Our dealers keep asking for a floor-standing robot that loads and unloads small stamping presses, with a teach pendant that the press setter can use himself. Their customers still do this by hand and want fingers away from the die. Plan on 200 a year. Dealers install and repair it with hand tools, so wearing parts should come from catalogues, and the inside must be reachable without taking the arm off. I want parts and labour under 9,000 euros.

It carries 5 kg, gripper included, at 1,250 mm from its turning centre, and draws back to 900 mm or less. Parts stay flat but may need turning to any angle. The tool flange has to work from 1,050 to 1,300 mm above the floor, and 120° to either side. In and out, and up and down, it does 1 m/s; the body turns at 225°/s and the part at 514°/s. With pick and drop 110° apart I want eight parts a minute, placed within ±0.5 mm, and the arm may dip 1.5 mm at most under its load. The front 400 mm, flange included, must pass a gap 150 wide and 120 high. Presses stand close, so the moving arm stays within 300 mm either side of its line, and nothing swings out more than 500 mm behind the centre.

The base fits in 750 x 950 mm, cables aside, and everything together weighs under 350 kg. Supply is single-phase 220 V, with 2,350 W of motors, and air from an 8 mm hose. Grippers fit ISO 9409-1-31.5-4-M5. Expect oil mist, chips and two shifts. The stop button works on two channels, the press and robot interlock, the arm mustn't drop when power fails, and an axis that overruns at full speed with its load must be stopped without damage.

The designer's answer:

**What the press asks for**

The worst static case is 5 kg at 1,250 mm. The worst moving case is a swing at 225°/s with the arm out. I estimate 17.5 kg m² there with the motor's rotor, of which the payload is 5 x 1.25² = 7.8. That holds ½ x 17.5 x 3.93² = 135 J.

**Decisions**

1. **Lift, swing, straight reach, turning flange.** Parts stay flat, so a six-axis arm would carry two axes for nothing. Two equal 625 mm links that fold would put the elbow √(625² − 450²) = 434 mm beside the line when drawn in to 900 mm; the limit is 300. A straight slide keeps to its line.

2. **A short carrier with the arm sliding on top.** If the arm carried the rails through a 160 mm guide centred on the swing axis, 1,250 − 80 = 1,170 mm of it would hang free at full reach. With the rails on a 747 mm carrier the saddle runs forward too, so 922 mm hangs free and the arm bends half as much. The farthest turning part behind the axis is an end-plate screw at about 417 mm. The flange travels from 800 to 1,250 mm.

3. **Flange motor far back, belt to the nose.** Gearbox and motor stand 188 mm above the arm with their plate, so at the nose they would close the 120 mm gap. They stand 725 mm behind the flange instead, and a 1:1 steel-cord belt runs inside the arm. The front is 29 + 45 + 23 = 97 mm high from flange face to hose clips. The 200 W motor gives 0.64 x 35 x 0.8 = 18 N m, and 3,000/35 rpm is 514°/s.
   - The spindle has two 7004 B angular-contact bearings back to back. The upper one carries about 1.1 kN at rated torque; even with a rating of only 9 kN that is (9/1.1)³, about 550 million turns, ample for two shifts.

4. **Arm section set by the dip.** The arm is an 80 x 45 hollow 6061 extrusion with an 8 mm floor, 6 mm roof and 5 mm sides, I = 428,000 mm⁴. Over 922 mm from the slide plate, 50 N bends the full section 50 x 922³/(3 x 69,000 x 428,000) = 0.44 mm. The arm's openings, guides, carrier and column add to that; I expect 0.9 mm in all.

5. **Reach by belt.** A 400 W motor, 10:1 gearbox and 40-tooth pulley move 200 mm per pulley turn: 1 m/s at 3,000 rpm and 360 N. Arm and payload, about 19 kg, need 108 N at 5.7 m/s². The belt can load its pulley with 1.6 kN at the drive's peak, too much for the gearbox shaft alone, so the pulley's hub also runs in a 6805 in the cover opposite.

6. **Swing by a strain-wave unit.** Three arc-minutes of play in an ordinary planetary gearbox would be 1.1 mm at 1,250 mm. The size 32 unit at 80:1 has a crossed-roller bearing that carries the arm directly. A 750 W motor hangs below it inside the column and gives 145 N m rated; its peak of 395 is limited to 180, for the end stop's sake. Turning 110° in 0.9 s takes 9.5 rad/s², or 166 N m even with the arm out; it normally swings drawn in.

7. **Lift by a 20 mm lead ball screw.** At 3,000 rpm it gives 1 m/s without a gearbox; a 10 mm lead would need 6,000 rpm. About 74 kg moves, so 725 N must be held, against 900 N rated. The 1 kW motor has a spring brake, because this is the only axis that can fall. A rolled C7 screw serves the price; a ground one isn't needed for ±0.5 mm.
   - Four size 25 blocks stand 105 mm apart in height. Arm and payload tip them with about 150 N m, and the moving weight, 195 mm ahead of the screw that carries it, with 725 x 0.195 = 141 more: 291/0.105/2 = 1.4 kN per block, far below its rating.

8. **Stopping an overrun.**
   - Lift: two 40 x 40 urethane buffers at each end take about 70 J.
   - Reach: one 25 x 25 buffer at each end takes 11 J. The drive's push, 1,000 N at peak, adds 7 J over 7 mm of squeeze; the buffers of both axes must be worked out at peak push.
   - Swing: 135 J is too much for a small rubber buffer. A steel post on the column meets one of two shoes that slide on a rod under the swing plate, with a 195 J hydraulic absorber between them. One absorber serves both directions. With the drive still pushing at the 180 N m that its settings allow, it takes 135 + 180 x 0.29 = 187 J. The shoes meet after 24 mm of the absorber's 25.
   - Floor: on an oily floor the feet alone grip with about 0.3 x 2,800 x 0.47 = 395 N m. At twice its mean force the absorber gives 2 x 187/0.024 = 15.6 kN, and the post, 88 mm out, twists the base with 1,370 N m. So four brackets of 6 mm steel hold the base's ends to the floor, each with an M12 anchor. An anchor takes 1,370/(4 x 0.52) = 660 N from the twist, and 290 N from the outstretched arm's jolt of 15 kg m x 1,370/17.5 = 1,170 N. That jolt, 1.4 m up, also lifts one side with (1,170 x 1.4 − 520)/0.555/2 = 1.0 kN an anchor. The bracket's lever can double this, so the anchors are rated for 5 kN.

9. **Heavy below, light above.** The mass limit leaves room for a 25 mm steel base plate of 109 kg. The frame's foot, upright and ribs are steel; the column's walls, carrier and arm are aluminium, so the lift motor holds less. With the arm out sideways, arm and load tip with about 96 N m over the feet, while the base holds with about 620.

10. **Chips, oil and service.** A bellows closes the column's opening. Blocks have wipers, the spindle's bearings are sealed, and the carrier drains below both pulleys. The cabinet is two hoods with two doors; the hoods slide off forward and back with the arm in place.

11. **Cables outside the swing.** The motor fills the column's centre, so a trunk cable and air hose drop from the carrier into a floor loop. An energy chain takes leads and air on to the arm. A hollow drive would hide them but costs more.

12. **Stop circuit and pendant.** The stop button opens both channels of a safety relay. The drives stop quickly, and 0.5 s later two contactors in series drop. The brake current passes a contact of each, so either one shuts the brake. The press interlock reaches the controller and the relay. The pendant lies on its own castored stand, which is wheeled out of the arm's range.

**Making 200 a year**

- Castings would need patterns and still need the same machined seats, so there are none.
- Base and frame: plasma-cut S235, with seats and joint faces machined where needed and left bare of powder.
- Column, plates and saddle: 6061 milled or routed from plate, shaped for few set-ups.
- Carrier and arm: extrusions, sawn and machined. Their dies are the main shape tooling.
- Hoods, doors, trays, floor brackets: laser-cut and bent sheet.
- Spindle, adapter, rings and post: turned steel. Column cap, stop dog and shoes: milled steel.
- Motors, gearboxes, guides, screw, bearings, belts, chain, valves, switchgear and pendant: bought.
- Dowel pairs use one round hole and one slot, so their spacing needs no tight tolerance.

**Assembly and service**

1. Feet into the base, floor brackets onto its ends; frame with rails and blocks; then the carriage.
2. Lift drive built on the bench, set on its dowels; head plate, column front, panel.
3. Cap with post, swing drive, bellows and cap cover.
4. Carrier with reach drive and swing stop; pulley cover tightened while the belt is slack.
5. Buffers and saddle; belt tensioned and locked; arm with flange drive.
6. Valves, hoses, chain, cables, hoods, stand.
7. Bolt the floor brackets down in the test bay, since the feet alone don't hold a swing crash. Set the swing drive's torque limit; test earthing, brake and stops; set absorber and zeros.
8. At the press: level the base on its feet, fill the gaps under the brackets with shims, drill and anchor. Shims and anchors must come in the box; the parts list lacks them yet.

For the swing motor's plugs, let the bellows down and reach through the column's hand window.

**Check against the brief**

- 5 kg at 1,250 mm: met by calculation. Draws back to 800 mm: met.
- Flange height 1,013 to 1,363 mm; swing ±135°; part ±180°: met.
- Speeds 1 m/s, 225°/s and 514°/s: met at 3,000 rpm.
- Eight a minute (7.5 s): to be tested. Reach 4 x 0.625, lift 1.9 and swing 2 x 0.9 s make 6.2 s, plus gripping.
- ±0.5 mm and 1.5 mm dip: to be tested.
- Front about 87 x 97 mm; 176 mm to the side; 417 mm behind: met, but missed by the trunk cable and air hose, which hang up to about 700 mm behind. A sprung hanger on the cabinet must keep their loop within 500 mm; this has to be tried over the full swing and lift.
- Base 675 x 930 mm over feet and floor brackets: met. The trunk's loop lies outside it.
- Mass about 283 to 302 kg with stand: to be weighed.
- 220 V, 1,000 + 750 + 400 + 200 = 2,350 W, 8 mm air port, ISO flange: met.
- Two-channel stop, interlock and lift brake: provided; to be tested. The brake holds through the lift belt, so a torn belt drops the column: the screw needs a brake of its own.
- Pendant for the press setter: provided; setters have to try it.
- Overrun: to be tested on lift, reach and swing; missed on the flange, which has no end stop and relies on the controller. It needs a loose stop piece that lets it turn just past 180° both ways, with a pad sized for the inertia of gripper and motor and for the drive's push. A swing drive running away at peak torque would bring 135 + 395 x 0.29 = 250 J and damage the absorber. This stays open: it needs a larger absorber, or a torque limit that outlasts a drive fault. For now the drive's settings limit it to 180 N m: 135 + 180 x 0.29 = 187 J. That is only 8 J under the rating and the inertia is an estimate, so it must be measured before release. A quick stop with the arm out takes 17.5 x 3.93/180 = 0.38 s.
- Oil, chips and two shifts: missed in part; the rest is to be tested. The reach blocks have wipers, but their rails have no cover and need one. The cabinet's plain filter mat doesn't stop oil mist; it needs a mist filter, or a closed cabinet with a heat exchanger.
- Catalogue wearing parts: missed in part; the ball screw's ends, several pulleys and the bellows are made to order. Question to the buyer: may we stock them as spares instead?
- Access with the arm in place: met for the cabinet; missed for the swing drive, since replacing it means lifting the carrier off. Would the buyer accept that for this one repair?
- Hand tools: missed in part; the anchors need a hammer drill and the pressed-in bearings a press. May dealers use a drill, and get those bearings in ready-assembled units?
- 9,000 euros: not costed; parts and labour must be added up before release. Cut plate, the rolled screw and the outside trunk serve it.

Other trade-offs: the lift motor holds 80% of its rated force at rest. The swing can overrun to ±167.5°, so guards must allow for that. Dealers have to drill the floor for the brackets' anchors.

Still open, and not yet in the model that follows:
- Holding up release: flange stop, cable hanger, the measuring of the swing's inertia, its runaway torque, buffers at peak push, screw brake, rail covers, mist protection, anchors and shims, and costing.
- Waiting for the buyer, whose answer is needed before release: spares, swing drive access and dealers' tools.

design.py (build123d, millimetres) builds the pieces and their assembly, and ends with product, the parts list, where each made piece names the folder of its shop programs. Its other words: bodies: what moves as one, the first standing still; joins: how the copies of a body hold; joints: a tree, each at 0 in the pose drawn; stops: copies that meet at the end of a range; loops: pins that close a linkage; couples: gears, screws, belts and cables; followers: pushed along until they touch; cables: drawn only; order: each copy with the way it comes from, and how far; show: about six seconds of the product at work; slings: cloth or cord fast to two bodies; carries: the load of its use; yearly: how many are made in a year; spec: the ratings, loads, sizes and flows of such a product; drives: what moves each axis; tools: tool points with their payload. Part 1 of 6:

FILE: design.py
"""Four-axis cylindrical press-loading robot (lift, swing, reach, flange) with its pendant on a stand."""

import math

from build123d import *


# ---------------------------------------------------------------- hole patterns

def pairs(u, *heights):
    return [(side * u, v) for v in heights for side in (-1, 1)]


def rows(us, *heights):
    return [spot for u in us for spot in pairs(u, *heights)]


def corners(width, height):
    return pairs(width / 2, -height / 2, height / 2)


def polar(radius, *angles):
    return [(radius * math.cos(math.radians(a)), radius * math.sin(math.radians(a))) for a in angles]


def bolt_circle(d, count, start=45):
    return polar(d / 2, *(start + 360 * k / count for k in range(count)))


def shifted(spots, du=0, dv=0):
    return [(u + du, v + dv) for u, v in spots]


def repeated(spots, centres):
    return [spot for centre in centres for spot in shifted(spots, *centre)]


def rail_holes(rail):
    return [RAIL_PITCH * (k - (rail["holes"] - 1) / 2) for k in range(rail["holes"])]


CENTRE = [(0, 0)]

# ---------------------------------------------------------------- standard sizes

PITCH = {3: 0.5, 4: 0.7, 5: 0.8, 6: 1, 8: 1.25, 10: 1.5, 16: 2}
TAP_DRILL = {3: 2.5, 4: 3.3, 5: 4.2, 6: 5, 8: 6.8, 10: 8.5, 16: 14}
CLEAR = {3: 3.4, 4: 4.5, 5: 5.5, 6: 6.6, 8: 9, 10: 11}
COUNTERBORE = {4: 7.5, 5: 9.5, 6: 11, 8: 14, 10: 17}
CAP_HEAD = {3: (5.5, 2.5), 4: (7, 3), 5: (8.5, 4), 6: (10, 5), 8: (13, 6), 10: (16, 8)}  # ISO 4762: head, key
BUTTON_HEAD = {3: (5.7, 2), 4: (7.6, 2.5), 5: (9.5, 3), 6: (10.5, 4)}  # ISO 7380: head, key
KEY = {14: (5, 2), 16: (5, 2), 17: (5, 2), 19: (6, 2.5)}  # DIN 6885 by shaft: width, height above the shaft
KEY_W, KEY_L, KEYSEAT_DEPTH = 5, 20, 3
BEARING = {6001: (12, 17.1, 28, 8), 6004: (20, 27, 42, 12), 6805: (25, 28.8, 37, 7), 7004: (20, 29, 42, 12)}  # bore, inner ring, outside, width
WASHER = {5: (5.3, 10, 1), 6: (6.4, 12, 1.6)}  # ISO 7089: bore, outside, thickness
CLINCH_HOLE = 5.4  # for a self-clinching nut M4
SMALL_THREAD, SHORT_THREAD, EDGE_THREAD, DEEP_THREAD = 8, 10, 14, 18  # depths of blind threads
DRILL_POINT, REAMING_STOCK = 118, 0.2
LEAD_IN = 0.5
PILOT_PLAY = 0.04
RUNNING_PLAY = 0.06
DOWEL_FIT, BEARING_FIT, SPIGOT_PLAY = 0.02, 0.01, 0.15
DOWEL_D, DOWEL_L, DOWEL_DEPTH = 6, 20, 12  # ISO 2338
DOWEL_SLOT_W, DOWEL_SLOT_L, DOWEL_SLOT_DEPTH = DOWEL_D + 0.03, 9, 10  # for the second dowel of each pair
GLANDS = {12: (15, 18), 20: (24, 24), 32: (36, 28)}  # EN 62444 by thread: flats, height
SHEET = 2
THIN_SHEET = 1.5
THICK_SHEET = 4


LIFT_RANGE = (-210, 140)
SWING_POSE, REACH_POSE = 1.5, 800
SWING_LIMIT, REACH_STROKE, FLANGE_LIMIT = 135, 450, 180
SCREW_LEAD, SWING_RATIO, REACH_RATIO, WRIST_RATIO = 20, 80, 10, 35

# ---------------------------------------------------------------- bought drive parts

MOTOR_FACE = {60: (50, 70, 5, 14, 30), 80: (70, 90, 6, 19, 35)}  # by frame: pilot, bolt circle, screw, shaft, its length
MOTOR_FLANGE, MOTOR_PILOT = 8, 3
LIFT_MOTOR, SWING_MOTOR = (80, 180), (80, 125)  # frame, length
REACH_MOTOR, WRIST_MOTOR = (60, 92), (60, 81)
MOTOR_80_SPOTS, MOTOR_60_SPOTS = bolt_circle(MOTOR_FACE[80][1], 4), bolt_circle(MOTOR_FACE[60][1], 4)
GEARBOX_D, GEARBOX_PILOT, GEARBOX_SHAFT = 60, 40, 14
GEARBOX_SPOTS = bolt_circle(52, 4)
WRIST_PILOT, WRIST_SHAFT, WRIST_FLANGE_T, WRIST_GEARBOX_SPOTS = 50, 16, 6, bolt_circle(70, 4)  # square output flange of size 60
REACH_OUTPUT, WRIST_OUTPUT = (GEARBOX_PILOT, 3, 17, GEARBOX_SHAFT, 40), (WRIST_PILOT, 7, 20, WRIST_SHAFT, 37)  # pilot, its length, journal, shaft, its length
REACH_GEARBOX_L, WRIST_GEARBOX_L = 55, 97
BELT_PITCH, BELT_CORD, BELT_T = 5, 0.57, 2.2  # HTD 5M: pitch, cord above the pulley's rim, back
PULLEY_FLANGE = 1.5
LIFT_TEETH, LIFT_BELT_W, LIFT_PULLEY_W, LIFT_HUB = 28, 20, 26, 12
REACH_TEETH, REACH_BELT_W, REACH_PULLEY_W = 40, 25, 28
WRIST_TEETH, WRIST_BELT_W, WRIST_PULLEY_W = 36, 20, 24
WRIST_RECESS_D, WRIST_RECESS = 34, 4  # takes the spindle's locknut
END_WASHER, END_WASHER_ROOM, SHAFT_END_THREAD = (6.4, 25, 4), 27, 14  # under each lift pulley
RAIL_PITCH = 60
LIFT_RAIL = dict(width=23, height=22, length=610, holes=10, screw=6, sunk=9)  # HGR25
LIFT_BLOCK = dict(width=48, height=40, length=84, screw=6, spots=corners(35, 35))  # HGH25CA
REACH_RAIL = dict(width=20, height=15.5, length=646, holes=11, screw=5, sunk=8.5)  # EGR20
REACH_BLOCK = dict(width=42, height=28, length=70, screw=5, spots=corners(32, 32))  # EGH20CA
BLOCK_THREAD = 8
LIFT_BUFFER, REACH_BUFFER = (40, 40, 8), (25, 25, 6)  # diameter, height, stud
BUFFER_STUD, BUFFER_THREAD = 10, 12
ABSORBER_D, ABSORBER_PITCH, ABSORBER_L, ABSORBER_STROKE, ABSORBER_ROD = 33, 1.5, 110, 25, 10  # the swing's hydraulic buffer
ABSORBER_BUTTON, ABSORBER_NOSE, ABSORBER_TAIL = (25, 15), (30, 6), (27, 12)  # diameter or flats, length
PLUG_H, PLUG_L = 14, 20
PLUG_NOSES = {"Encoder": (14, 5), "Power": (10, 9), "Brake": (6, 12)}  # none enters another's socket
CLIP_BORE, CLIP_H, CLIP_AHEAD = 20, 16, 10

# ---------------------------------------------------------------- base

BASE_W, BASE_Y, BASE_T, BASE_R, BASE_TOP = 670, (-220, 610), 25, 25, 130
BASE_CHAMFER = 1
FOOT_SPOTS = pairs(290, -170, 560)
FOOT_D, FOOT_PAD, FOOT_STEM, FOOT_NECK = 95, 4, 16, 42
BASE_EARTH_SPOT = (195, 300)
ANCHOR_X, ANCHOR_W, ANCHOR_L, ANCHOR_H, ANCHOR_T = 265, 90, 50, 129, 6  # the brackets that hold the base to the floor
ANCHOR_HOLE_SPOT, ANCHOR_HOLE_D, ANCHOR_SCREWS = (0, -31), 14, pairs(30, BASE_TOP - BASE_T / 2)
ANCHOR_SPOTS = repeated(pairs(30, BASE_T / 2), pairs(ANCHOR_X, 0))

# ---------------------------------------------------------------- cabinet, heights above the base plate

CABINET_W, CABINET_H, CABINET_CHAMFER = 430, 655, 45
CABINET_FRONT, CABINET_SEAM, CABINET_BACK, SEAM_GAP = -212, 277, 565, 1
WALL_X, WALL_H = CABINET_W / 2, CABINET_H - SHEET
FLOOR_FLANGE, BEND_RELIEF = 35, 3 * SHEET
FRONT_SHELL_SPOTS, REAR_SHELL_SPOTS = pairs(192, -120, 10, 240), [(x, 588) for x in (-160, 0, 160)]
TOP_SPOTS, SEAM_SPOTS = pairs(111, 217), pairs(165, 268)
TOP_SLOT_W, TOP_SLOT_Y, FILLER_SPOT = 154, 106, (0, 235)  # the front hood draws off forward, past the column
STRAP_W, STRAP_D, STRAP_Z = 380, 40, 230
WALL_SEAM_SPOTS = [(y, STRAP_Z + z) for z, y in SEAM_SPOTS]
DOOR_W, DOOR_H, DOOR_DEPTH, DOOR_Z, DOOR_LAP, DOOR_GAP, DOOR_SEAL_W = 330, 490, 14, 360, 15, 1, 10
SIDE_DOOR_Y, DOOR_SWING = 40, (165, 180)
HINGE_D, HINGE_RIB, HINGE_L, HINGE_PIN, HINGE_Z = 12, 7.5, 30, 7, 160
HINGE_X = DOOR_W / 2 + HINGE_RIB
LOCK_X, LOCK_THREAD, LOCK_FLATS, LOCK_SPINDLE, LOCK_SQUARE = -118, 22, 20, 12, 8
TONGUE_L, TONGUE_W, RAMP_Y, RAMP_L, RAMP_ANGLE = 45, 20, 12, 17, 20
DOOR_PIN_SPOT, DOOR_PIN_D, DOOR_PIN_L = (120, 224), 8, 18  # 2 under the doorway's top: a shut door can't be lifted off
ISOLATOR_SPOT, ISOLATOR_W, ISOLATOR_SCREWS = (420, 610), 48, pairs(18, 0)
FAN_SPOT, INLET_SPOT, FAN_W, FAN_T, FAN_SCREWS = (465, 220), (465, 520), 120, 25, corners(105, 105)
VENT_SLOTS, VENT_L, VENT_W = [(0, 12 * k) for k in range(-3, 4)], 90, 6
SOCKET_PLATE_SPOT, SOCKET_PLATE_W, SOCKET_PLATE_T = (470, 100), 120, 5
SOCKET_SPOTS, SOCKET_PLATE_SCREWS = corners(44, 44), corners(104, 104)
CONNECTORS = {"Pendant": 20, "Trunk": 28, "Interlock": 16, "Mains": 24}  # each has a thread of its own, so no plug fits another's socket
REGULATOR_SPOT, REGULATOR_SCREWS, REGULATOR_AXIS, REGULATOR_PORT = (520, 290), pairs(26, 0), 24, 20.5
WALL_STUD_SPOTS, DOOR_STUD_SPOT, JAMB_STUD_SPOT = [(235, 300), (330, 300)], (120, -200), (185, -200)  # earth studs

# ---------------------------------------------------------------- electrical panel

PANEL_Y, PANEL_W, PANEL_H, PANEL_RIB = 367, 350, 590, 18
PANEL_FOOT_SPOTS, PANEL_TOP_SPOTS, PANEL_TONGUE = pairs(100, 20), pairs(45, -129), (120, 140)
PANEL_GROMMET_SPOT, PANEL_GROMMET_D = (120, 70), 50
DRIVE_SPOTS, DRIVE_SIZE, DRIVE_SCREWS = [(60 - 65 * k, 230) for k in range(4)], (50, 140, 160), [(0, -88), (0, 88)]
RESISTOR_SPOT, RESISTOR_SIZE = (135, 230), (40, 22, 160)
CONTROLLER_SPOT, CONTROLLER_SIZE, CONTROLLER_SCREWS = (-80, 400), (140, 50, 80), pairs(78, 0)
BOARD_SPOT, BOARD_W, BOARD_H, BOARD_T, BOARD_SCREWS, STANDOFF_D, STANDOFF_L = (90, 400), 100, 60, 1.6, corners(90, 50), 4.2, 10
DIN_Z, DIN_L, DIN_W, DIN_H, DIN_SCREWS = 525, 340, 35, 7.5, pairs(162, 0)  # EN 60715 rail 35 x 7.5
SWITCHGEAR = {  # place along the rail, width, depth, height
    "Breaker": (-138, 36, 70, 85), "Mains filter": (-93, 50, 65, 85), "Contactor": (-43, 45, 85, 78),
    "Safety relay": (40, 22.5, 110, 99), "Power supply": (84, 60, 110, 110), "Terminal block": (137, 40, 48, 60)}
LUG_T = 3

# ---------------------------------------------------------------- lift frame, heights above the base plate

FRAME_T, RIB_T = 20, 15
FRAME_FOOT_W, FRAME_FOOT_Y, FRAME_TOE_W, FRAME_TOE_Y = 350, (120, 290), 33, 50
FRAME_SPOTS = pairs(158, 68, 200, 270)
BELT_NOTCH_W, BELT_NOTCH_Y = 90, 166  # a new belt passes under the screw's pulley
UPRIGHT_W, UPRIGHT_Y, UPRIGHT_SLOT = 300, 138, (72, 125, 580)
RAIL_X, RAIL_Z, RAIL_SEAT_W, RAIL_SEAT_DEPTH = 95, 327, 24, 2
RIB_X, RIB_FOOT, RIB_HEAD = 117, 120, 45
RIB_SCREW_Z, RIB_FOOT_Y, RIB_HEAD_Y = (110, 260, 410, 550), (30, 95), 25
RIB_HOLES = [(30, z) for z in (55, 315, 565)]  # they hold the rib for milling
UPRIGHT_FOOT_X, UPRIGHT_HEAD_X, HEAD_DOWEL_X = (25, 70, RIB_X), (95, 135), 50
RAIL_SEAT_X = RAIL_X + (RAIL_SEAT_W - LIFT_RAIL["width"]) / 2
LIFT_RAIL_SPOTS = pairs(RAIL_X, *(RAIL_Z + z for z in rail_holes(LIFT_RAIL)))
UPRIGHT_SPOTS = pairs(132, 52, 570)  # each sensor sees the carriage over the last 20 of its stroke
LIFT_SENSOR_SPOTS = UPRIGHT_SPOTS[1::2]
SCREW_Y, SCREW_D, SCREW_JOURNAL, SCREW_END = 195, 25, 20, 17
NUT_D, NUT_L, NUT_FLANGE_D, NUT_FLANGE_T, NUT_FLATS = 40, 57, 62, 10, 48  # DIN 69051
NUT_SPOTS = polar(25.5, -45, 0, 45, 135, 180, 225)
NUT_Z, BRACKET_W, BRACKET_H, BRACKET_SPOTS, BRACKET_DOWELS = 365, 66, 45, pairs(20, 11, 34), pairs(25, 22.5)
DECK_Z, DECK_W, DECK_BACK, DECK_T, DECK_SEAT, DECK_SEAT_DEPTH, SEAT_R = 70, 176, 60, 20, (190, 26), 1, 6
DECK_SPOTS, DECK_DOWELS = rows((40, 62), DECK_T / 2), pairs(76, DECK_T / 2)
TENSION_SPOTS, TENSION_SLOT, TENSION_SLOT_W = pairs(48, -5, 45), 6, 7
SUPPORT_W, SUPPORT_H, SUPPORT_PILOT, SUPPORT_PILOT_L, SUPPORT_SPOTS = 68, 22, 57, 30, bolt_circle(70, 4)  # FK20
LOCKNUT_L = 10
LIFT_CENTRES, LIFT_PULLEY_Z, LIFT_PLATE_W, LIFT_PLATE_T = 110, 22, 120, 10
HEAD_PLATE_W, HEAD_PLATE_Y, HEAD_EAR_W, HEAD_EAR_Y, HEAD_PLATE_T = UPRIGHT_W, (112, 250), 70, 68, 20
FRAME_H = WALL_H - HEAD_PLATE_T
UPRIGHT_BACK, RAIL_Y = UPRIGHT_Y + FRAME_T, UPRIGHT_Y + RAIL_SEAT_DEPTH
RIB_H, DECK_FRONT = FRAME_H - FRAME_T, UPRIGHT_BACK - DECK_SEAT_DEPTH - SCREW_Y
HEAD_SHOULDER, HEAD_FLOAT = 37, 1  # the bearing floats either way, for the frame's tolerance and the screw's warming
HEAD_SEAT_DEPTH = BEARING[6004][3] + 2 * HEAD_FLOAT
RETAINER_SPOTS, RETAINER_T = pairs(27, SCREW_Y), 1.6
SCREW_SHOULDER = DECK_Z + DECK_T + SUPPORT_H
LOWER_BUFFER_SPOTS, UPPER_BUFFER_SPOTS = pairs(30, 90), pairs(115, 90)  # met 2 below and 3 above the range, with 20 of rail to spare
LOOP_Y, LOOP_FOOT = -10, 170  # the hanging loop of the column's leads
CABLE_ARM_Y, CABLE_ARM_Z, CABLE_ARM_H, CABLE_ARM_T = (LOOP_Y - 15, UPRIGHT_BACK), 320, 40, 8
CABLE_ARM_SPOTS = [(UPRIGHT_Y + FRAME_T / 2, z) for z in (-12, 12)]

# ---------------------------------------------------------------- column, heights above its lower end

COLUMN_Z, COLUMN_W, COLUMN_D, COLUMN_L, COLUMN_T = 242, 140, 200, 650, 12
CARRIAGE_W, CARRIAGE_H, CARRIAGE_T, CARRIAGE_CORNER = 296, 208, 20, (10, 30)
CARRIAGE_NOTCH, CARRIAGE_NOTCH_R = (120, 10), 8  # takes the lower buffers
LIFT_BLOCK_SPOTS = pairs(RAIL_X, 55, 160)
COLUMN_SCREW_Z = (80, 260, 440, 620)
SIDE_X = COLUMN_W / 2 - 7.5
COLUMN_SPOTS = pairs(SIDE_X, *COLUMN_SCREW_Z)
SIDE_Y = (-COLUMN_D / 2 + COLUMN_T, COLUMN_D / 2 - CARRIAGE_T)
SIDE_WINDOW_SPOT, SIDE_WINDOW, COLUMN_WINDOW_R = (LOOP_Y, 170), (60, 90), 20
HAND_WINDOW_SPOT, HAND_WINDOW = (0, 555), (80, 110)  # a hand reaches the swing motor's plugs once the bellows is let down
COLUMN_CLIP_SPOT, COLUMN_EARTH_SPOT = (LOOP_Y, 80), (45, 190)
CAP_W, CAP_D, CAP_T = 150, 204, 20
CAP_FRONT_SPOTS, CAP_BACK_SPOTS = pairs(30, (COLUMN_T - COLUMN_D) / 2), pairs(30, (COLUMN_D - CARRIAGE_T) / 2)
CAP_SIDE_Y = (-45, 45)
CAP_SPOTS = CAP_FRONT_SPOTS + CAP_BACK_SPOTS + pairs(SIDE_X, *CAP_SIDE_Y)
BELLOWS_W, BELLOWS_D, PLEATS, PLEAT_DEPTH, BELLOWS_CUFF = 195, 250, 17, 16, 1
BELLOWS_H = COLUMN_Z + COLUMN_L + CAP_T - CABINET_H - SHEET - THICK_SHEET
BELLOWS_TOP_SPOTS, BELLOWS_FOOT_SPOTS = corners(176, 220), pairs(104, 0) + [(0, 132)]
COVER_SPOTS = pairs(50, 92)

# ---------------------------------------------------------------- swing, heights above the column cap

ADAPTER_D, ADAPTER_H = 146, 26
ADAPTER_SPIGOT, ADAPTER_DROP, ADAPTER_ROOM, ADAPTER_FLOOR = 112, 8, 100, 8
REDUCER_D, REDUCER_FLANGE, REDUCER_BODY, REDUCER_H, REDUCER_OUTPUT, REDUCER_PILOT = 138, 10, 113, 52, 80, 26  # size 32 unit
REDUCER_SPOTS, REDUCER_OUTPUT_SPOTS = bolt_circle(125, 12, 15), bolt_circle(55, 8, 22.5)
REDUCER_Z = ADAPTER_H - REDUCER_FLANGE
O_RING_BORE, O_RING_CORD, O_RING_ROOM = 108, 2, 1.6
O_RING_SEAT = O_RING_BORE + 2 * O_RING_CORD
MOTOR_RING_CORD, MOTOR_RING_SEAT, MOTOR_RING_ROOM = 1.5, 74, 1.2
RING_D, RING_H, RING_SPIGOT, SPIGOT_H = 128, 21, 30, 4
RING_SPOTS, RING_DOWEL_SPOT = polar(56, -20, 0, 20, 160, 180, 200), (0, -50)
RING_Z = REDUCER_Z + REDUCER_H
STOP_R, STOP_ANGLE, STOP_D, STOP_H = 88, 235, 20, 22
STOP_FOOT_D, STOP_FIT, HOME_NUT_ROOM = 30, 0.04, 17  # H7/s6
DOG_ANGLE, DOG_R, DOG_X, DOG_H, DOG_ROOF, DOG_EAR = STOP_ANGLE - 180, 96, (66, 136), 60, 15, 12  # x runs outward from the swing axis
DOG_TOP_REBATE, DOG_EAR_REBATE = (105, 7), (111, 13)  # from x, depth
DOG_TOP = RING_Z + RING_H
DOG_FOOT, DOG_CEILING = DOG_TOP - DOG_H, DOG_TOP - DOG_ROOF
SHOE_L, SHOE_TRAVEL, SHOE_PLAY, SHOE_KNEE_Z, SHOE_R = 46, ABSORBER_STROKE - 1, 0.2, 45, 11  # the shoes meet before the absorber bottoms
TOE_X, TOE_Z, TOE_L = (75, 100), 6, 21
DOG_W = SHOE_TRAVEL + 2 * (SHOE_L + DOG_EAR)
ABSORBER_SPOT, ABSORBER_ROOM, BUTTON_ROOM = (88, 50), ABSORBER_D + 2, ABSORBER_BUTTON[0] + 1
GUIDE_SPOT, GUIDE_D, GUIDE_L, GUIDE_PLAY = (120, 58), 20, DOG_W + 1, 0.03
STOP_SPOT, HOME_SPOT = polar(STOP_R, STOP_ANGLE, DOG_ANGLE)
DOG_SCREW_Y = (-39, -13, 13, 39)
DOG_SPOTS = repeated([polar(y, DOG_ANGLE + 90)[0] for y in DOG_SCREW_Y], polar(DOG_R, DOG_ANGLE))
SWING_PLATE_X, SWING_PLATE_T = 90, 15
SWING_PLATE_WING = (110, 30)  # carries the dog and the cable clips
JUNCTION_X, JUNCTION_Y, JUNCTION_DROP = 72, -55, 10
JUNCTION_SIZE, JUNCTION_SCREWS = (75, 100, 70), pairs(30, SWING_PLATE_T / 2)
SWING_PLATE_OUTLINE = [(-SWING_PLATE_X, -275), (35, -275), (35, -160), (JUNCTION_X, -123), (JUNCTION_X, SWING_PLATE_WING[1]),
                       SWING_PLATE_WING, (SWING_PLATE_WING[0], 130), (-SWING_PLATE_X, 130)]
LOOM_X, CARRIER_EARTH_Y, PLATE_CLIP_Y = 93, 85, 110
CARRIER_EARTH_SPOT, PLATE_CLIP_SPOT = (LOOM_X, CARRIER_EARTH_Y), (LOOM_X, PLATE_CLIP_Y)
TRUNK_IN_CLIP, HOSE_IN_CLIP = (-3, 0), (6, 3)
LOOM_GLAND_SPOT, SENSOR_GLAND_SPOT = (LOOM_X - JUNCTION_X, SWING_PLATE_T + CLIP_H), (LOOM_X - JUNCTION_X, 3)
TRUNK_GLAND_SPOT = (SWING_PLATE_WING[0] + CLIP_H - JUNCTION_X, SWING_PLATE_T / 2 + TRUNK_IN_CLIP[0])

# ---------------------------------------------------------------- carrier, heights from its middle

CARRIER_W, CARRIER_H, CARRIER_Y = 70, 82, (-347, 400)
RECESS_X, RECESS_Z, CHANNEL_X = 29, 24, 22
LEDGE_W, LEDGE_Z = 2, -REACH_RAIL["width"] / 2  # each rail lies on a ledge, and each cheek on its blocks by another
HOLLOW_X, HOLLOW_Z = 19, (-35, 19)
END_PLATE_T, END_SPOTS, END_NOTCH, END_R = 10, corners(56, 68), (3, 22), 3
REACH_BUFFER_SPOT, END_TAB_W, END_TAB_TOP = (12, 51), 26, 63  # met 3 past each end of the range, with 15 of rail to spare
CARRIER_SPOTS, CARRIER_CLIP_SPOT = pairs(27, -250, -165, -80, 20, 50), (0, 240)
REACH_RAIL_Y, IDLER_Y, DRIVE_Y, GEARBOX_ROOM, PULLEY_ROOM = -23, -310, 340, 62, 64
BELT_WINDOW_SPOTS, BELT_WINDOW, BELT_WINDOW_R = [(0, IDLER_Y - 20), (0, DRIVE_Y + 28)], (2 * HOLLOW_X, 116), 6
DRAIN_SPOTS, DRAIN_D = pairs(12, IDLER_Y, DRIVE_Y), 10  # chips and oil fall out under both pulleys
IDLER_W, IDLER_WAIST, AXLE_D, AXLE_L, AXLE_PLAY = 30, 24, 8, 55, 0.03
SPACER_D, SPACER_L = 16, HOLLOW_X - IDLER_W / 2 - 0.3  # short by the extrusion's tolerance
PULLEY_COVER_W, PULLEY_COVER_T, PULLEY_COVER_SPOTS = 76, 4, corners(64, 64)
COVER_SPIGOT, COVER_SPIGOT_L = PULLEY_ROOM - SPIGOT_PLAY, 15
PULLEY_COLLAR, PULLEY_FLOAT = 28, 1  # the pulley's outer bearing floats in the cover
COVER_SEAT_DEPTH, PULLEY_SHOULDER = BEARING[6805][3] + PULLEY_FLOAT, (REACH_PULLEY_W + CARRIER_W) / 2 - COVER_SPIGOT_L
TAIL_STOP_Y, TAIL_STOP_T, TAIL_STOP_THREAD = (310, CARRIER_Y[1]), 20, 12
TAIL_STOP_SPOTS = pairs((CHANNEL_X + CARRIER_W / 2) / 2, DRIVE_Y - 23, DRIVE_Y + 23)
SLIDE_NOTCH, SLIDE_NOTCH_R = (44, 9), 8  # takes the front buffer
REACH_SENSOR_SPOTS = [(-283, -30), (237, -30)]  # each sees the flag, 1.5 away, over the last 20 of the stroke
FLAG_L, FLAG_REACH, FLAG_H, FLAG_SCREW_Y = 110, 13.5, 12, (-45, 45)
SLIDE_Y, SLIDE_L, SLIDE_Z, SLIDE_T, CHEEK_T, CHEEK_DROP = 202, 160, 45, 20, 10, 33
CHEEK_X, CHEEK_TOP_X = RECESS_X + REACH_BLOCK["height"], (CHEEK_T - LEDGE_W) / 2
REACH_BLOCK_Y, CHEEK_SCREW_Y, CHEEK_DOWEL_Y = (-45, 45), (-70, 0, 70), (-55, 55)
CHEEK_BLOCK_SPOTS = repeated(REACH_BLOCK["spots"], [(y, 0) for y in REACH_BLOCK_Y])
CHEEK_TOP_SPOTS, FLAG_SPOTS = [(CHEEK_TOP_X, y) for y in CHEEK_SCREW_Y], [(CHEEK_T / 2, y) for y in FLAG_SCREW_Y]
SLIDE_W, SLIDE_SPOTS = 138, pairs(CHEEK_X + CHEEK_TOP_X, *CHEEK_SCREW_Y)
SLIDE_DOWELS = [(CHEEK_X + CHEEK_TOP_X, y) for y in CHEEK_DOWEL_Y]  # the right rail leads, and the left cheek finds its own place
CLAMP_W, CLAMP_L, CLAMP_GAP, JAW_T, JAW_SPOTS, CLAMP_SPOTS = 42.5, 30, 8, 5, corners(32, 20), pairs(7, 0)
TENSIONER_Y = CLAMP_L + CLAMP_GAP
TENSIONER_SPOTS, HEAD_SLOT_W, HEAD_SLOT_DEPTH = shifted(CLAMP_SPOTS, 0, TENSIONER_Y), 11, 6.5  # the tensioner's screws and washers lie under the arm
JAW_GROOVES, JAW_GROOVE, JAW_GROOVE_DEPTH = [(0, BELT_PITCH * (k - 2.5)) for k in range(6)], (27, 3.2), 2.2  # for the teeth of HTD 5M-25
TRAY_OUTLINE = [(-143, -260), (-65, -260), (-65, -177), (-37, -177), (-37, 180), (-143, 180)]
TRAY_SPOTS = [(-78, -235), (-78, -110), (-78, 80)]
CHAIN_X, CHAIN_W, CHAIN_H, CHAIN_PITCH, CHAIN_Y = -115, 40, 26, 45, -108
CHAIN_WALL, CHAIN_BAR, CHAIN_FOOT, CHAIN_PIN, CHAIN_SCREWS = 5, 3, 4, 8, pairs(8, 0)
LYING_LINKS, BENT_LINKS, UPPER_LINKS = 6, 5, 5

# ---------------------------------------------------------------- arm, heights above its underside

ARM_W, ARM_H, ARM_WALL, ARM_Y, NOSE_CHAMFER = 80, 45, 5, (-848, 285), 9  # wall and tail
ARM_FLOOR, ARM_ROOF = 8, 6  # thicker than the sides, against sag
ARM_SPOTS, ARM_DOWELS = pairs(24, -45, 10, 65), [(0, -55), (0, 68)]
WRIST_Y, WRIST_PLATE_Y, WRIST_PLATE_T = -75, (-52, 72), 10
WRIST_PLATE_SPOTS, WRIST_WINDOW, WRIST_WINDOW_R, WRIST_PULLEY_Z = pairs(29, -42, 42, 62), (64, 90), 30, 13
NOSE_PLATE_W, NOSE_PLATE_L, NOSE_PLATE_T, NOSE_PLATE_SPOTS = 68, 260, 10, pairs(24, 50, 145, 240)
NOSE_TAB, NOSE_SCREW, NOSE_WINDOW, NOSE_WINDOW_R = 28, 20, (7, 11), 1.5
HOUSING_D, HOUSING_T, HOUSING_BARREL, HOUSING_WAIST, HOUSING_SPOTS = 66, 9, 48, 37, bolt_circle(56, 4)  # barrel and screws
HOUSING_H, HOUSING_ROOM = 29, HOUSING_BARREL + 1
TOOL_D, TOOL_T, TOOL_PILOT, TOOL_PILOT_DEPTH, TOOL_DOWEL = 40, 9, 20, 4, 5  # ISO 9409-1-31.5-4-M5
TOOL_SPOTS, TOOL_DOWEL_SPOTS = bolt_circle(31.5, 4), polar(31.5 / 2, 90)
SPINDLE_COLLAR, SPINDLE_GAP = 28.5, 1
SPINDLE_NUT_D, SPINDLE_NUT_L, SPINDLE_PITCH = 32, 6, 1  # DIN 981 KM4
SPINDLE_SEAT_Z = TOOL_T + SPINDLE_GAP
TOOL_DROP = SPINDLE_SEAT_Z + HOUSING_T + NOSE_PLATE_T
HOOD_H, HOOD_BACK, HOOD_LAP = 110, 283, 20
HOOD_TIP, HOOD_SKIRT, HOOD_KNEE = 60, 180, 50
HOOD_FRONT = [(185, 100), (160, 72), (HOOD_TIP, 56), (HOOD_TIP, HOOD_KNEE), (HOOD_SKIRT, HOOD_KNEE), (HOOD_SKIRT, HOOD_LAP)]
HOOD_FLANGE, HOOD_FLANGE_SPOTS = 20, pairs(29, 80)
HOOD_SPOTS, HOOD_GROMMET_SPOT, HOOD_GROMMET_D = [(195, 30), (270, 30)], (240, 62), 25
LAMP_SPOT, LAMP_D, LAMP_L = (-22, 215), 12, 14
ARM_EARTH_SPOT = (-4, 160)
CHAIN_BRACKET_L, CHAIN_BRACKET_SPOTS = 50, pairs(15, 16)
HUB_SPOT, HUB_SIZE, HUB_SCREWS = (11, 235), (46, 60, 36), [(0, -36), (0, 36)]
MANIFOLD_Y, MANIFOLD_SIZE, MANIFOLD_SCREWS, VALVE_X, VALVE_H = -190, (64, 92, 20), [(-26, -40), (26, 40)], (-19, 0, 19), 24
VACUUM_SPOT, VACUUM_SIZE, VACUUM_SCREWS = (-6, -308), (64, 74, 30), pairs(20, 30)
EJECTOR_X, EJECTOR_SIZE, VACUUM_PORTS = (-20, 0, 20), (19, 28, 22), [(-6, 20), (8, 20), (24, 20)]
FITTING_L = 14
FILTER_SPOTS = [(-15, -500), (-9, -660), (-15, -785), (24, -785), (8, -425)]
LINE_H, FILTER_L, FILTER_D, FILTER_NECK = 11, 64, 20, 12
MOUNT_AHEAD, MOUNT_SCREW = 22, 12
MOUNT_SCREW_SPOTS = [(x - MOUNT_SCREW, y - MOUNT_AHEAD) for x, y in FILTER_SPOTS]

# ---------------------------------------------------------------- pendant and stand

STAND_SPOT, STAND_H, STAND_TILT, STAND_TURN = (-448, -300), 960, 42, -13
STAND_CORNERS, STAND_R, STAND_T = pairs(173, -111) + [(0, 230)], 30, 8
STAND_HOLE_SPOT, STAND_HOLE_D = (33, -132), 5  # the stand hangs by it for coating
CASTORS = [(-145, -86, 212), (145, -86, -32), (0, 190, 90)]
CASTOR_H, CASTOR_WHEEL, CASTOR_TRAIL, CASTOR_PLATE_T, CASTOR_SPOTS = 55, 40, 16, 2, corners(54, 38)
POST_D, POST_WALL = 50, 3
CRADLE_W, CRADLE_Y, CRADLE_T, CRADLE_R, LIP_X, LIP_H, LIP_R = 210, (-74, 100), 3, 20, (28, 80), 35, 12
CRADLE_WINGS_W, CRADLE_WINGS_Y = 272, (-24, 106)  # they back the pendant under its stop button
PENDANT_SECTIONS = [  # height, left, right, lower and upper edge, corner radius
    (0, -136, 138, -54, 108, 26), (12, -148, 150, -66, 120, 36), (30, -148, 150, -66, 120, 36),
    (44, -141, 147, -53, 119, 32), (54, -126, 140, -33, 116, 20)]
PENDANT_FACE = PENDANT_SECTIONS[-1][0]
LIP_Y = PENDANT_SECTIONS[1][3]
SCREEN_SPOT, SCREEN_SIZE = (5, 39), (174, 102)
SCREEN_DEPTH, SCREEN_T, SCREEN_BED = 5, 2, 1.5
KEY_STRIPS = [((-103, 32), (26, 100)), ((117, 29), (36, 88))]
KEY_SPOTS = [(-103, v) for v in (70, 58, 34, 10, -2)] + shifted(pairs(8, *(66 - 12 * k for k in range(6))), 117) + [(109, -6)]
STOP_BUTTON_SPOT, GLAND_SPOT, GLAND_ANGLE, GLAND_L = (119, 92), (132, -48, 21), -52, 40


# ---------------------------------------------------------------- places on faces, each with z pointing out of the face

def top(z, spots=CENTRE):
    return [Pos(x, y, z) for x, y in spots]


def bottom(z, spots=CENTRE):
    return [Pos(x, y, z) * Rot(180, 0, 0) for x, y in spots]


def front(y, spots=CENTRE):
    return [Pos(x, y, z) * Rot(90, 0, 0) for x, z in spots]


def back(y, spots=CENTRE):
    return [Pos(x, y, z) * Rot(-90, 0, 0) for x, z in spots]


def left(x, spots=CENTRE):
    return [facing((x, y, z), (0, -1, 0), (-1, 0, 0)) for y, z in spots]


def right(x, spots=CENTRE):
    return [facing((x, y, z), (0, 1, 0), (1, 0, 0)) for y, z in spots]


def facing(origin, x_dir, z_dir):
    return Plane(origin, x_dir, z_dir).location


def on(frames, places):
    return [frame * place for frame in (frames if isinstance(frames, list) else [frames]) for place in places]


# ---------------------------------------------------------------- features, added to the part that is being built

CUT = Mode.SUBTRACT
STANDING, HANGING = (Align.CENTER, Align.CENTER, Align.MIN), (Align.CENTER, Align.CENTER, Align.MAX)


def span(size):
    return (-size / 2, size / 2)


def across(y):
    """The sketch plane (x, z) at y; it extrudes toward -y."""
    return Plane.XZ.offset(-y)


def block(xs, ys, zs, mode=Mode.ADD):
    with Locations((min(xs), min(ys), min(zs))):
        Box(*(abs(b - a) for a, b in (xs, ys, zs)), align=Align.MIN, mode=mode)


def prism(plane, outline, depth, radius=0, mode=Mode.ADD):
    with BuildSketch(plane) as section:
        Polygon(*outline, align=None)
        if radius:
            fillet(section.vertices(), radius)
    extrude(section.sketch, depth, dir=plane.z_dir, mode=mode)


def mirrored(half):
    """An outline from its right half."""
    return half + [(-u, v) for u, v in reversed(half)]


def pad(places, width, height, depth, radius=0, mode=Mode.ADD):
    with BuildSketch(*places) as section:
        RectangleRounded(width, height, radius) if radius else Rectangle(width, height)
    extrude(section.sketch, depth, mode=mode)


def plate(width, ys, thickness, radius=0):
    pad(top(0, [(0, sum(ys) / 2)]), width, ys[1] - ys[0], thickness, radius)


def window(places, width, height, depth, radius=0):
    pad(places, width, height, -depth, radius, CUT)


def slot(places, travel, width, depth, angle=0):
    with BuildSketch(*places) as section:
        SlotCenterToCenter(travel, width, rotation=angle)
    extrude(section.sketch, -depth, mode=CUT)


def hexagon(places, flats, depth, mode=Mode.ADD):
    with BuildSketch(*places) as section:
        RegularPolygon(flats / 2, 6, major_radius=False)
    extrude(section.sketch, depth, mode=mode)


def flatted(places, d, flats, depth, mode=Mode.ADD):
    with BuildSketch(*places) as section:
        Circle(d / 2)
        Rectangle(d, flats, mode=Mode.INTERSECT)
    extrude(section.sketch, depth, mode=mode)


def boss(places, d, height):
    with Locations(*places):
        Cylinder(d / 2, height, align=STANDING)


def hole(places, d, depth):
    with Locations(*places):
        Cylinder(d / 2, depth, align=HANGING, mode=CUT)


def seat(places, d, depth):
    """A bore with a lead-in."""
    hole(places, d, depth)
    with Locations(*places):
        Cone(d / 2, d / 2 + LEAD_IN, LEAD_IN, align=HANGING, mode=CUT)


def counterbore(places, size, depth):
    hole(places, CLEAR[size], depth)
    hole(places, COUNTERBORE[size], sunk(size))


def sunk(size):
    return size + 0.5


def blind_thread(places, size, depth):
    """Tapped to depth, and drilled three pitches further."""
    blind_hole(places, size, depth, TAP_DRILL[size], depth + 3 * PITCH[size])


def blind_hole(places, d, depth, core, drilled):
    hole(places, d, depth)
    hole(places, core, drilled)
    with Locations(*on(places, bottom(-drilled))):
        Cone(core / 2, 0, core / 2 / math.tan(math.radians(DRILL_POINT / 2)), align=STANDING, mode=CUT)


def dowel_seat(places):
    blind_hole(places, DOWEL_D - DOWEL_FIT, DOWEL_DEPTH, DOWEL_D - REAMING_STOCK, DOWEL_DEPTH)


def dowel_slot(places, depth=DOWEL_SLOT_DEPTH, angle=0):
    """Points at the pair's round hole: it keeps the piece from turning, and takes up the scatter of the dowels' distance."""
    slot(places, DOWEL_SLOT_L - DOWEL_SLOT_W, DOWEL_SLOT_W, depth, angle)


def turned(profile, mode=Mode.ADD):
    """A body of revolution about z from (diameter, z) corners."""
    with BuildSketch(Plane.XZ) as section:
        Polygon(*[(d / 2, z) for d, z in profile], align=None)
    revolve(section.sketch, Axis.Z, mode=mode)


def folded(plane, outside, thickness, depth):
    """Bent sheet with an inside radius of one thickness. The metal lies to the left of the line."""
    points = [Vector(*p) for p in outside]
    ways = [(b - a).normalized() for a, b in zip(points, points[1:])]
    normals = [Vector(-w.Y, w.X) for w in ways]
    mitres = [(a + b) / (1 + a.dot(b)) for a, b in zip(normals[:1] + normals, normals + normals[-1:])]
    inside = [p + m * thickness for p, m in zip(points, mitres)]
    with BuildSketch(plane) as section:
        Polygon(*points, *reversed(inside), align=None)
        for k in range(1, len(points) - 1):
            radii = (2, 1) if ways[k - 1].cross(ways[k]).Z > 0 else (1, 2)
            for corner, radius in zip((points[k], inside[k]), radii):
                fillet(section.vertices().sort_by_distance(corner)[0], radius * thickness)
    extrude(section.sketch, depth, dir=plane.z_dir)


def key(shaft, zs):
    width, proud = KEY[shaft]
    block((shaft / 2 - 2, shaft / 2 + proud), span(width), zs)


def keyseat(shaft, z):
    slot(right(shaft / 2, [(0, z)]), KEY_L - KEY_W, KEY_W, KEYSEAT_DEPTH, 90)


def keyed_bore(shaft, zs):
    width, proud = KEY[shaft]
    seat(bottom(zs[0]), shaft, zs[1] - zs[0])
    block((0, shaft / 2 + proud + 0.3), span(width), zs, CUT)


def pulley_d(teeth):
    return teeth * BELT_PITCH / math.pi - 2 * BELT_CORD


BELT_TOP = pulley_d(REACH_TEETH) / 2 + BELT_T
CLAMP_H = SLIDE_Z - BELT_TOP


# ---------------------------------------------------------------- made pieces: base and cabinet

BASE_SPOTS = FRONT_SHELL_SPOTS + REAR_SHELL_SPOTS + shifted(PANEL_FOOT_SPOTS, 0, PANEL_Y)
BASE_THREADS = [(FOOT_SPOTS, FOOT_STEM), (FRAME_SPOTS, 10)]  # tapped through, and countersunk on both faces


def make_base_plate():
    with BuildPart() as piece:
        plate(BASE_W, BASE_Y, BASE_T, BASE_R)
        chamfer(piece.edges().filter_by(Plane.XY), BASE_CHAMFER)
        for spots, size in BASE_THREADS:
            seat(top(BASE_T, spots) + bottom(0, spots), size, BASE_T / 2)
        blind_thread(top(BASE_T, BASE_SPOTS), 6, EDGE_THREAD)
        blind_thread(top(BASE_T, LOWER_BUFFER_SPOTS), LIFT_BUFFER[2], BUFFER_THREAD)
        blind_thread(top(BASE_T, [BASE_EARTH_SPOT]), 4, SHORT_THREAD)
        blind_thread(front(BASE_Y[0], ANCHOR_SPOTS) + back(BASE_Y[1], ANCHOR_SPOTS), 8, DEEP_THREAD)
    return piece.part


def make_floor_bracket():
    """Screwed to the base plate's end, y = 0. Its foot lies on the floor, z = 0, and takes an M12 anchor."""
    with BuildPart() as piece:
        folded(Plane.YZ.offset(-ANCHOR_W / 2), [(-ANCHOR_L, 0), (0, 0), (0, ANCHOR_H)], ANCHOR_T, ANCHOR_W)
        hole(front(-ANCHOR_T, ANCHOR_SCREWS), CLEAR[8], ANCHOR_T)
        hole(top(ANCHOR_T, [ANCHOR_HOLE_SPOT]), ANCHOR_HOLE_D, ANCHOR_T)
    return piece.part


CABINET_PLAN = mirrored([(WALL_X - CABINET_CHAMFER, CABINET_FRONT), (WALL_X, CABINET_FRONT + CABINET_CHAMFER), (WALL_X, CABINET_SEAM)])
WALL_SEAM_PLACES = left(-WALL_X, WALL_SEAM_SPOTS) + right(WALL_X, WALL_SEAM_SPOTS)
REAR_WALL_SPOTS = shifted(SOCKET_PLATE_SCREWS, *SOCKET_PLATE_SPOT) + shifted(REGULATOR_SCREWS, *REGULATOR_SPOT)
DOORWAY = (DOOR_W - 2 * DOOR_LAP, DOOR_H - 2 * DOOR_LAP)


def make_front_shell():
    start, end = CABINET_FRONT + 70, CABINET_SEAM - 15
    with BuildPart() as piece:
        folded(Plane.XY, CABINET_PLAN[3:] + CABINET_PLAN[:3], SHEET, WALL_H)
        block(span(CABINET_W), (start - SHEET, end + SHEET), (0, BEND_RELIEF), CUT)
        folded(across(end), [(WALL_X - FLOOR_FLANGE, 0), (WALL_X, 0), (WALL_X, BEND_RELIEF)], SHEET, end - start)
        folded(across(end), [(-WALL_X, BEND_RELIEF), (-WALL_X, 0), (FLOOR_FLANGE - WALL_X, 0)], SHEET, end - start)
        hole(WALL_SEAM_PLACES, CLEAR[4], SHEET)
        hole(top(SHEET, FRONT_SHELL_SPOTS), CLEAR[6], SHEET)
        window(right(WALL_X, [(SIDE_DOOR_Y, DOOR_Z)]), *DOORWAY, SHEET, 10)
    return piece.part

def make_front_top():
    with BuildPart() as piece:
        prism(Plane.XY, CABINET_PLAN, SHEET)
        fillet(piece.edges().filter_by(Axis.Z).sort_by(Axis.Y)[:4], 2 * SHEET)
        window(top(SHEET, [(0, CABINET_SEAM)]), TOP_SLOT_W, 2 * (CABINET_SEAM + TOP_SLOT_Y), SHEET, 4)
        hole(top(SHEET, TOP_SPOTS), CLEAR[6], SHEET)
        hole(top(SHEET, SEAM_SPOTS), CLEAR[4], SHEET)
        hole(top(SHEET, BELLOWS_FOOT_SPOTS[:2]), CLINCH_HOLE, SHEET)
    return piece.part


FILLER_SPOTS = BELLOWS_FOOT_SPOTS[2:] + [FILLER_SPOT]


def make_top_filler():
    """Stays on the head plate, and closes the front top's slot behind the column."""
    with BuildPart() as piece:
        plate(TOP_SLOT_W - 2 * SEAM_GAP, (TOP_SLOT_Y, CABINET_SEAM), SHEET, 2)
        hole(top(SHEET, FILLER_SPOTS), CLEAR[4], SHEET)
    return piece.part


def make_rear_shell():
    seam, inside = CABINET_SEAM + SEAM_GAP, CABINET_BACK - SHEET
    with BuildPart() as piece:
        folded(Plane.XY, mirrored([(WALL_X, seam), (WALL_X, CABINET_BACK)]), SHEET, WALL_H)
        block(span(STRAP_W + 2 * SHEET), (inside, CABINET_BACK), (0, BEND_RELIEF), CUT)
        folded(Plane.YZ.offset(-STRAP_W / 2), [(inside, BEND_RELIEF), (inside, 0), (CABINET_BACK + FLOOR_FLANGE, 0)], SHEET, STRAP_W)
        hole(top(SHEET, REAR_SHELL_SPOTS), CLEAR[6], SHEET)
        window(back(CABINET_BACK, [(0, DOOR_Z)]), *DOORWAY, SHEET, 10)
        # left wall: isolator, and the fan, which blows out
        hole(left(-WALL_X, [ISOLATOR_SPOT]), 14, SHEET)
        hole(left(-WALL_X, shifted(ISOLATOR_SCREWS, *ISOLATOR_SPOT) + shifted(FAN_SCREWS, *FAN_SPOT)), CLEAR[4], SHEET)
        slot(left(-WALL_X, shifted(VENT_SLOTS, *FAN_SPOT)), VENT_L - VENT_W, VENT_W, SHEET)
        # right wall: inlet filter, socket plate and air regulator
        hole(right(WALL_X, shifted(FAN_SCREWS, *INLET_SPOT)), CLEAR[4], SHEET)
        slot(right(WALL_X, shifted(VENT_SLOTS, *INLET_SPOT)), VENT_L - VENT_W, VENT_W, SHEET)
        window(right(WALL_X, [SOCKET_PLATE_SPOT]), 84, 84, SHEET, 8)
        hole(right(WALL_X, REAR_WALL_SPOTS), CLINCH_HOLE, SHEET)
    return piece.part


def make_rear_top():
    with BuildPart() as piece:
        plate(CABINET_W, (SEAM_GAP, CABINET_BACK - CABINET_SEAM), SHEET)
        fillet(piece.edges().filter_by(Axis.Z).group_by(Axis.Y)[-1], 2 * SHEET)
    return piece.part


def make_seam_strap():
    with BuildPart() as piece:
        plate(STRAP_W, span(STRAP_D), THICK_SHEET, 3)
        hole(top(THICK_SHEET, shifted(SEAM_SPOTS, 0, -CABINET_SEAM)), 4, THICK_SHEET)
    return piece.part


def make_door():
    """A shallow pan over a foam seal, its rim just clear of the wall, z = 0."""
    corner = 2.5 * SHEET
    with BuildPart() as piece:
        folded(across(DOOR_H / 2 - corner), mirrored([(DOOR_W / 2, DOOR_GAP), (DOOR_W / 2, DOOR_DEPTH)]), SHEET, DOOR_H - 2 * corner)
        folded(Plane.YZ.offset(corner - DOOR_W / 2), mirrored([(DOOR_H / 2, DOOR_GAP), (DOOR_H / 2, DOOR_DEPTH)]), SHEET, DOOR_W - 2 * corner)
        flatted(top(DOOR_DEPTH, [(LOCK_X, 0)]), LOCK_THREAD + 0.5, LOCK_FLATS + 0.4, -SHEET, CUT)
    return piece.part


def make_lock_tongue():
    """Its leading edge is bent away from the wall: this ramp passes behind the jamb first, and draws the door onto its seal."""
    ramp = shifted(polar(RAMP_L, -RAMP_ANGLE) + [(0, 0), (-RAMP_Y, 0)], RAMP_Y, THICK_SHEET)
    with BuildPart() as piece:
        pad(top(0, [((TONGUE_W / 2 - TONGUE_L) / 2, 0)]), TONGUE_L + TONGUE_W / 2, TONGUE_W, THICK_SHEET, 6)
        folded(Plane.YZ.offset(-TONGUE_L), ramp, THICK_SHEET, TONGUE_W)
        window(top(THICK_SHEET), LOCK_SQUARE + 0.2, LOCK_SQUARE + 0.2, THICK_SHEET)
    return piece.part


def make_socket_plate():
    with BuildPart() as piece:
        plate(SOCKET_PLATE_W, span(SOCKET_PLATE_W), SOCKET_PLATE_T, 6)
        for spot, thread in zip(SOCKET_SPOTS, CONNECTORS.values()):
            hole(top(SOCKET_PLATE_T, [spot]), thread, SOCKET_PLATE_T)
        hole(top(SOCKET_PLATE_T, SOCKET_PLATE_SCREWS), CLEAR[4], SOCKET_PLATE_T)
    return piece.part


PANEL_DEVICE_SCREWS = repeated(DRIVE_SCREWS, DRIVE_SPOTS + [RESISTOR_SPOT]) + shifted(CONTROLLER_SCREWS, *CONTROLLER_SPOT)
PANEL_NUT_SPOTS = PANEL_DEVICE_SCREWS + shifted(DIN_SCREWS, 0, DIN_Z)


def make_panel():
    """Its mounting face is y = 0. The foot is screwed to the base and the tongue to the head plate."""
    tongue_w, tongue_l = PANEL_TONGUE
    flat_w = PANEL_W - 6 * SHEET
    with BuildPart() as piece:
        folded(Plane.XY.offset(20), mirrored([(PANEL_W / 2, -PANEL_RIB), (PANEL_W / 2, 0)]), SHEET, PANEL_H - 20)
        folded(Plane.YZ.offset(-flat_w / 2), [(-SHEET, 20), (-SHEET, 0), (FLOOR_FLANGE, 0)], SHEET, flat_w)
        folded(Plane.YZ.offset(-tongue_w / 2), [(0, PANEL_H), (0, FRAME_H), (-tongue_l, FRAME_H)], SHEET, tongue_w)
        hole(top(SHEET, PANEL_FOOT_SPOTS) + top(FRAME_H, PANEL_TOP_SPOTS), CLEAR[6], SHEET)
        hole(back(0, [PANEL_GROMMET_SPOT]), PANEL_GROMMET_D, SHEET)
        hole(back(0, PANEL_NUT_SPOTS), CLINCH_HOLE, SHEET)
        hole(back(0, shifted(BOARD_SCREWS, *BOARD_SPOT)), STANDOFF_D, SHEET)  # for self-clinching standoffs M3
    return piece.part


def make_interface_board():
    with BuildPart() as piece:
        plate(BOARD_W, span(BOARD_H), BOARD_T)
        hole(top(BOARD_T, BOARD_SCREWS), 3.2, BOARD_T)
    return piece.part


# ---------------------------------------------------------------- made pieces: lift

UPRIGHT_FOOT_SPOTS, UPRIGHT_HEAD_SPOTS, UPRIGHT_DOWELS = (rows(xs, FRAME_T / 2) for xs in (UPRIGHT_FOOT_X, UPRIGHT_HEAD_X, [HEAD_DOWEL_X]))
FRAME_FOOT_SPOTS = shifted(UPRIGHT_FOOT_SPOTS, 0, UPRIGHT_Y) + shifted(pairs(RIB_X, *RIB_FOOT_Y), 0, UPRIGHT_BACK)


def make_frame_foot():
    side, toe, notch, (instep, heel) = FRAME_FOOT_W / 2, FRAME_FOOT_W / 2 - FRAME_TOE_W, BELT_NOTCH_W / 2, FRAME_FOOT_Y
    with BuildPart() as piece:
        prism(Plane.XY, mirrored([(toe, instep), (toe, FRAME_TOE_Y), (side, FRAME_TOE_Y), (side, heel), (notch, heel), (notch, BELT_NOTCH_Y)]), FRAME_T, 5)
        hole(top(FRAME_T, FRAME_SPOTS), CLEAR[10], FRAME_T)
        counterbore(bottom(0, FRAME_FOOT_SPOTS), 8, FRAME_T)
    return piece.part


CABLE_ARM_PLACES = right(UPRIGHT_W / 2, shifted(CABLE_ARM_SPOTS, -UPRIGHT_Y, CABLE_ARM_Z))
RIB_SPOTS, DECK_SEAT_SPOT = pairs(RIB_X, *RIB_SCREW_Z), (0, DECK_Z + DECK_T / 2)
UPRIGHT_DECK_SPOTS, UPRIGHT_DECK_DOWELS = shifted(DECK_SPOTS, 0, DECK_Z), shifted(DECK_DOWELS, 0, DECK_Z)
UPRIGHT_END_PLACES = bottom(FRAME_T, UPRIGHT_FOOT_SPOTS) + top(FRAME_H, UPRIGHT_HEAD_SPOTS)
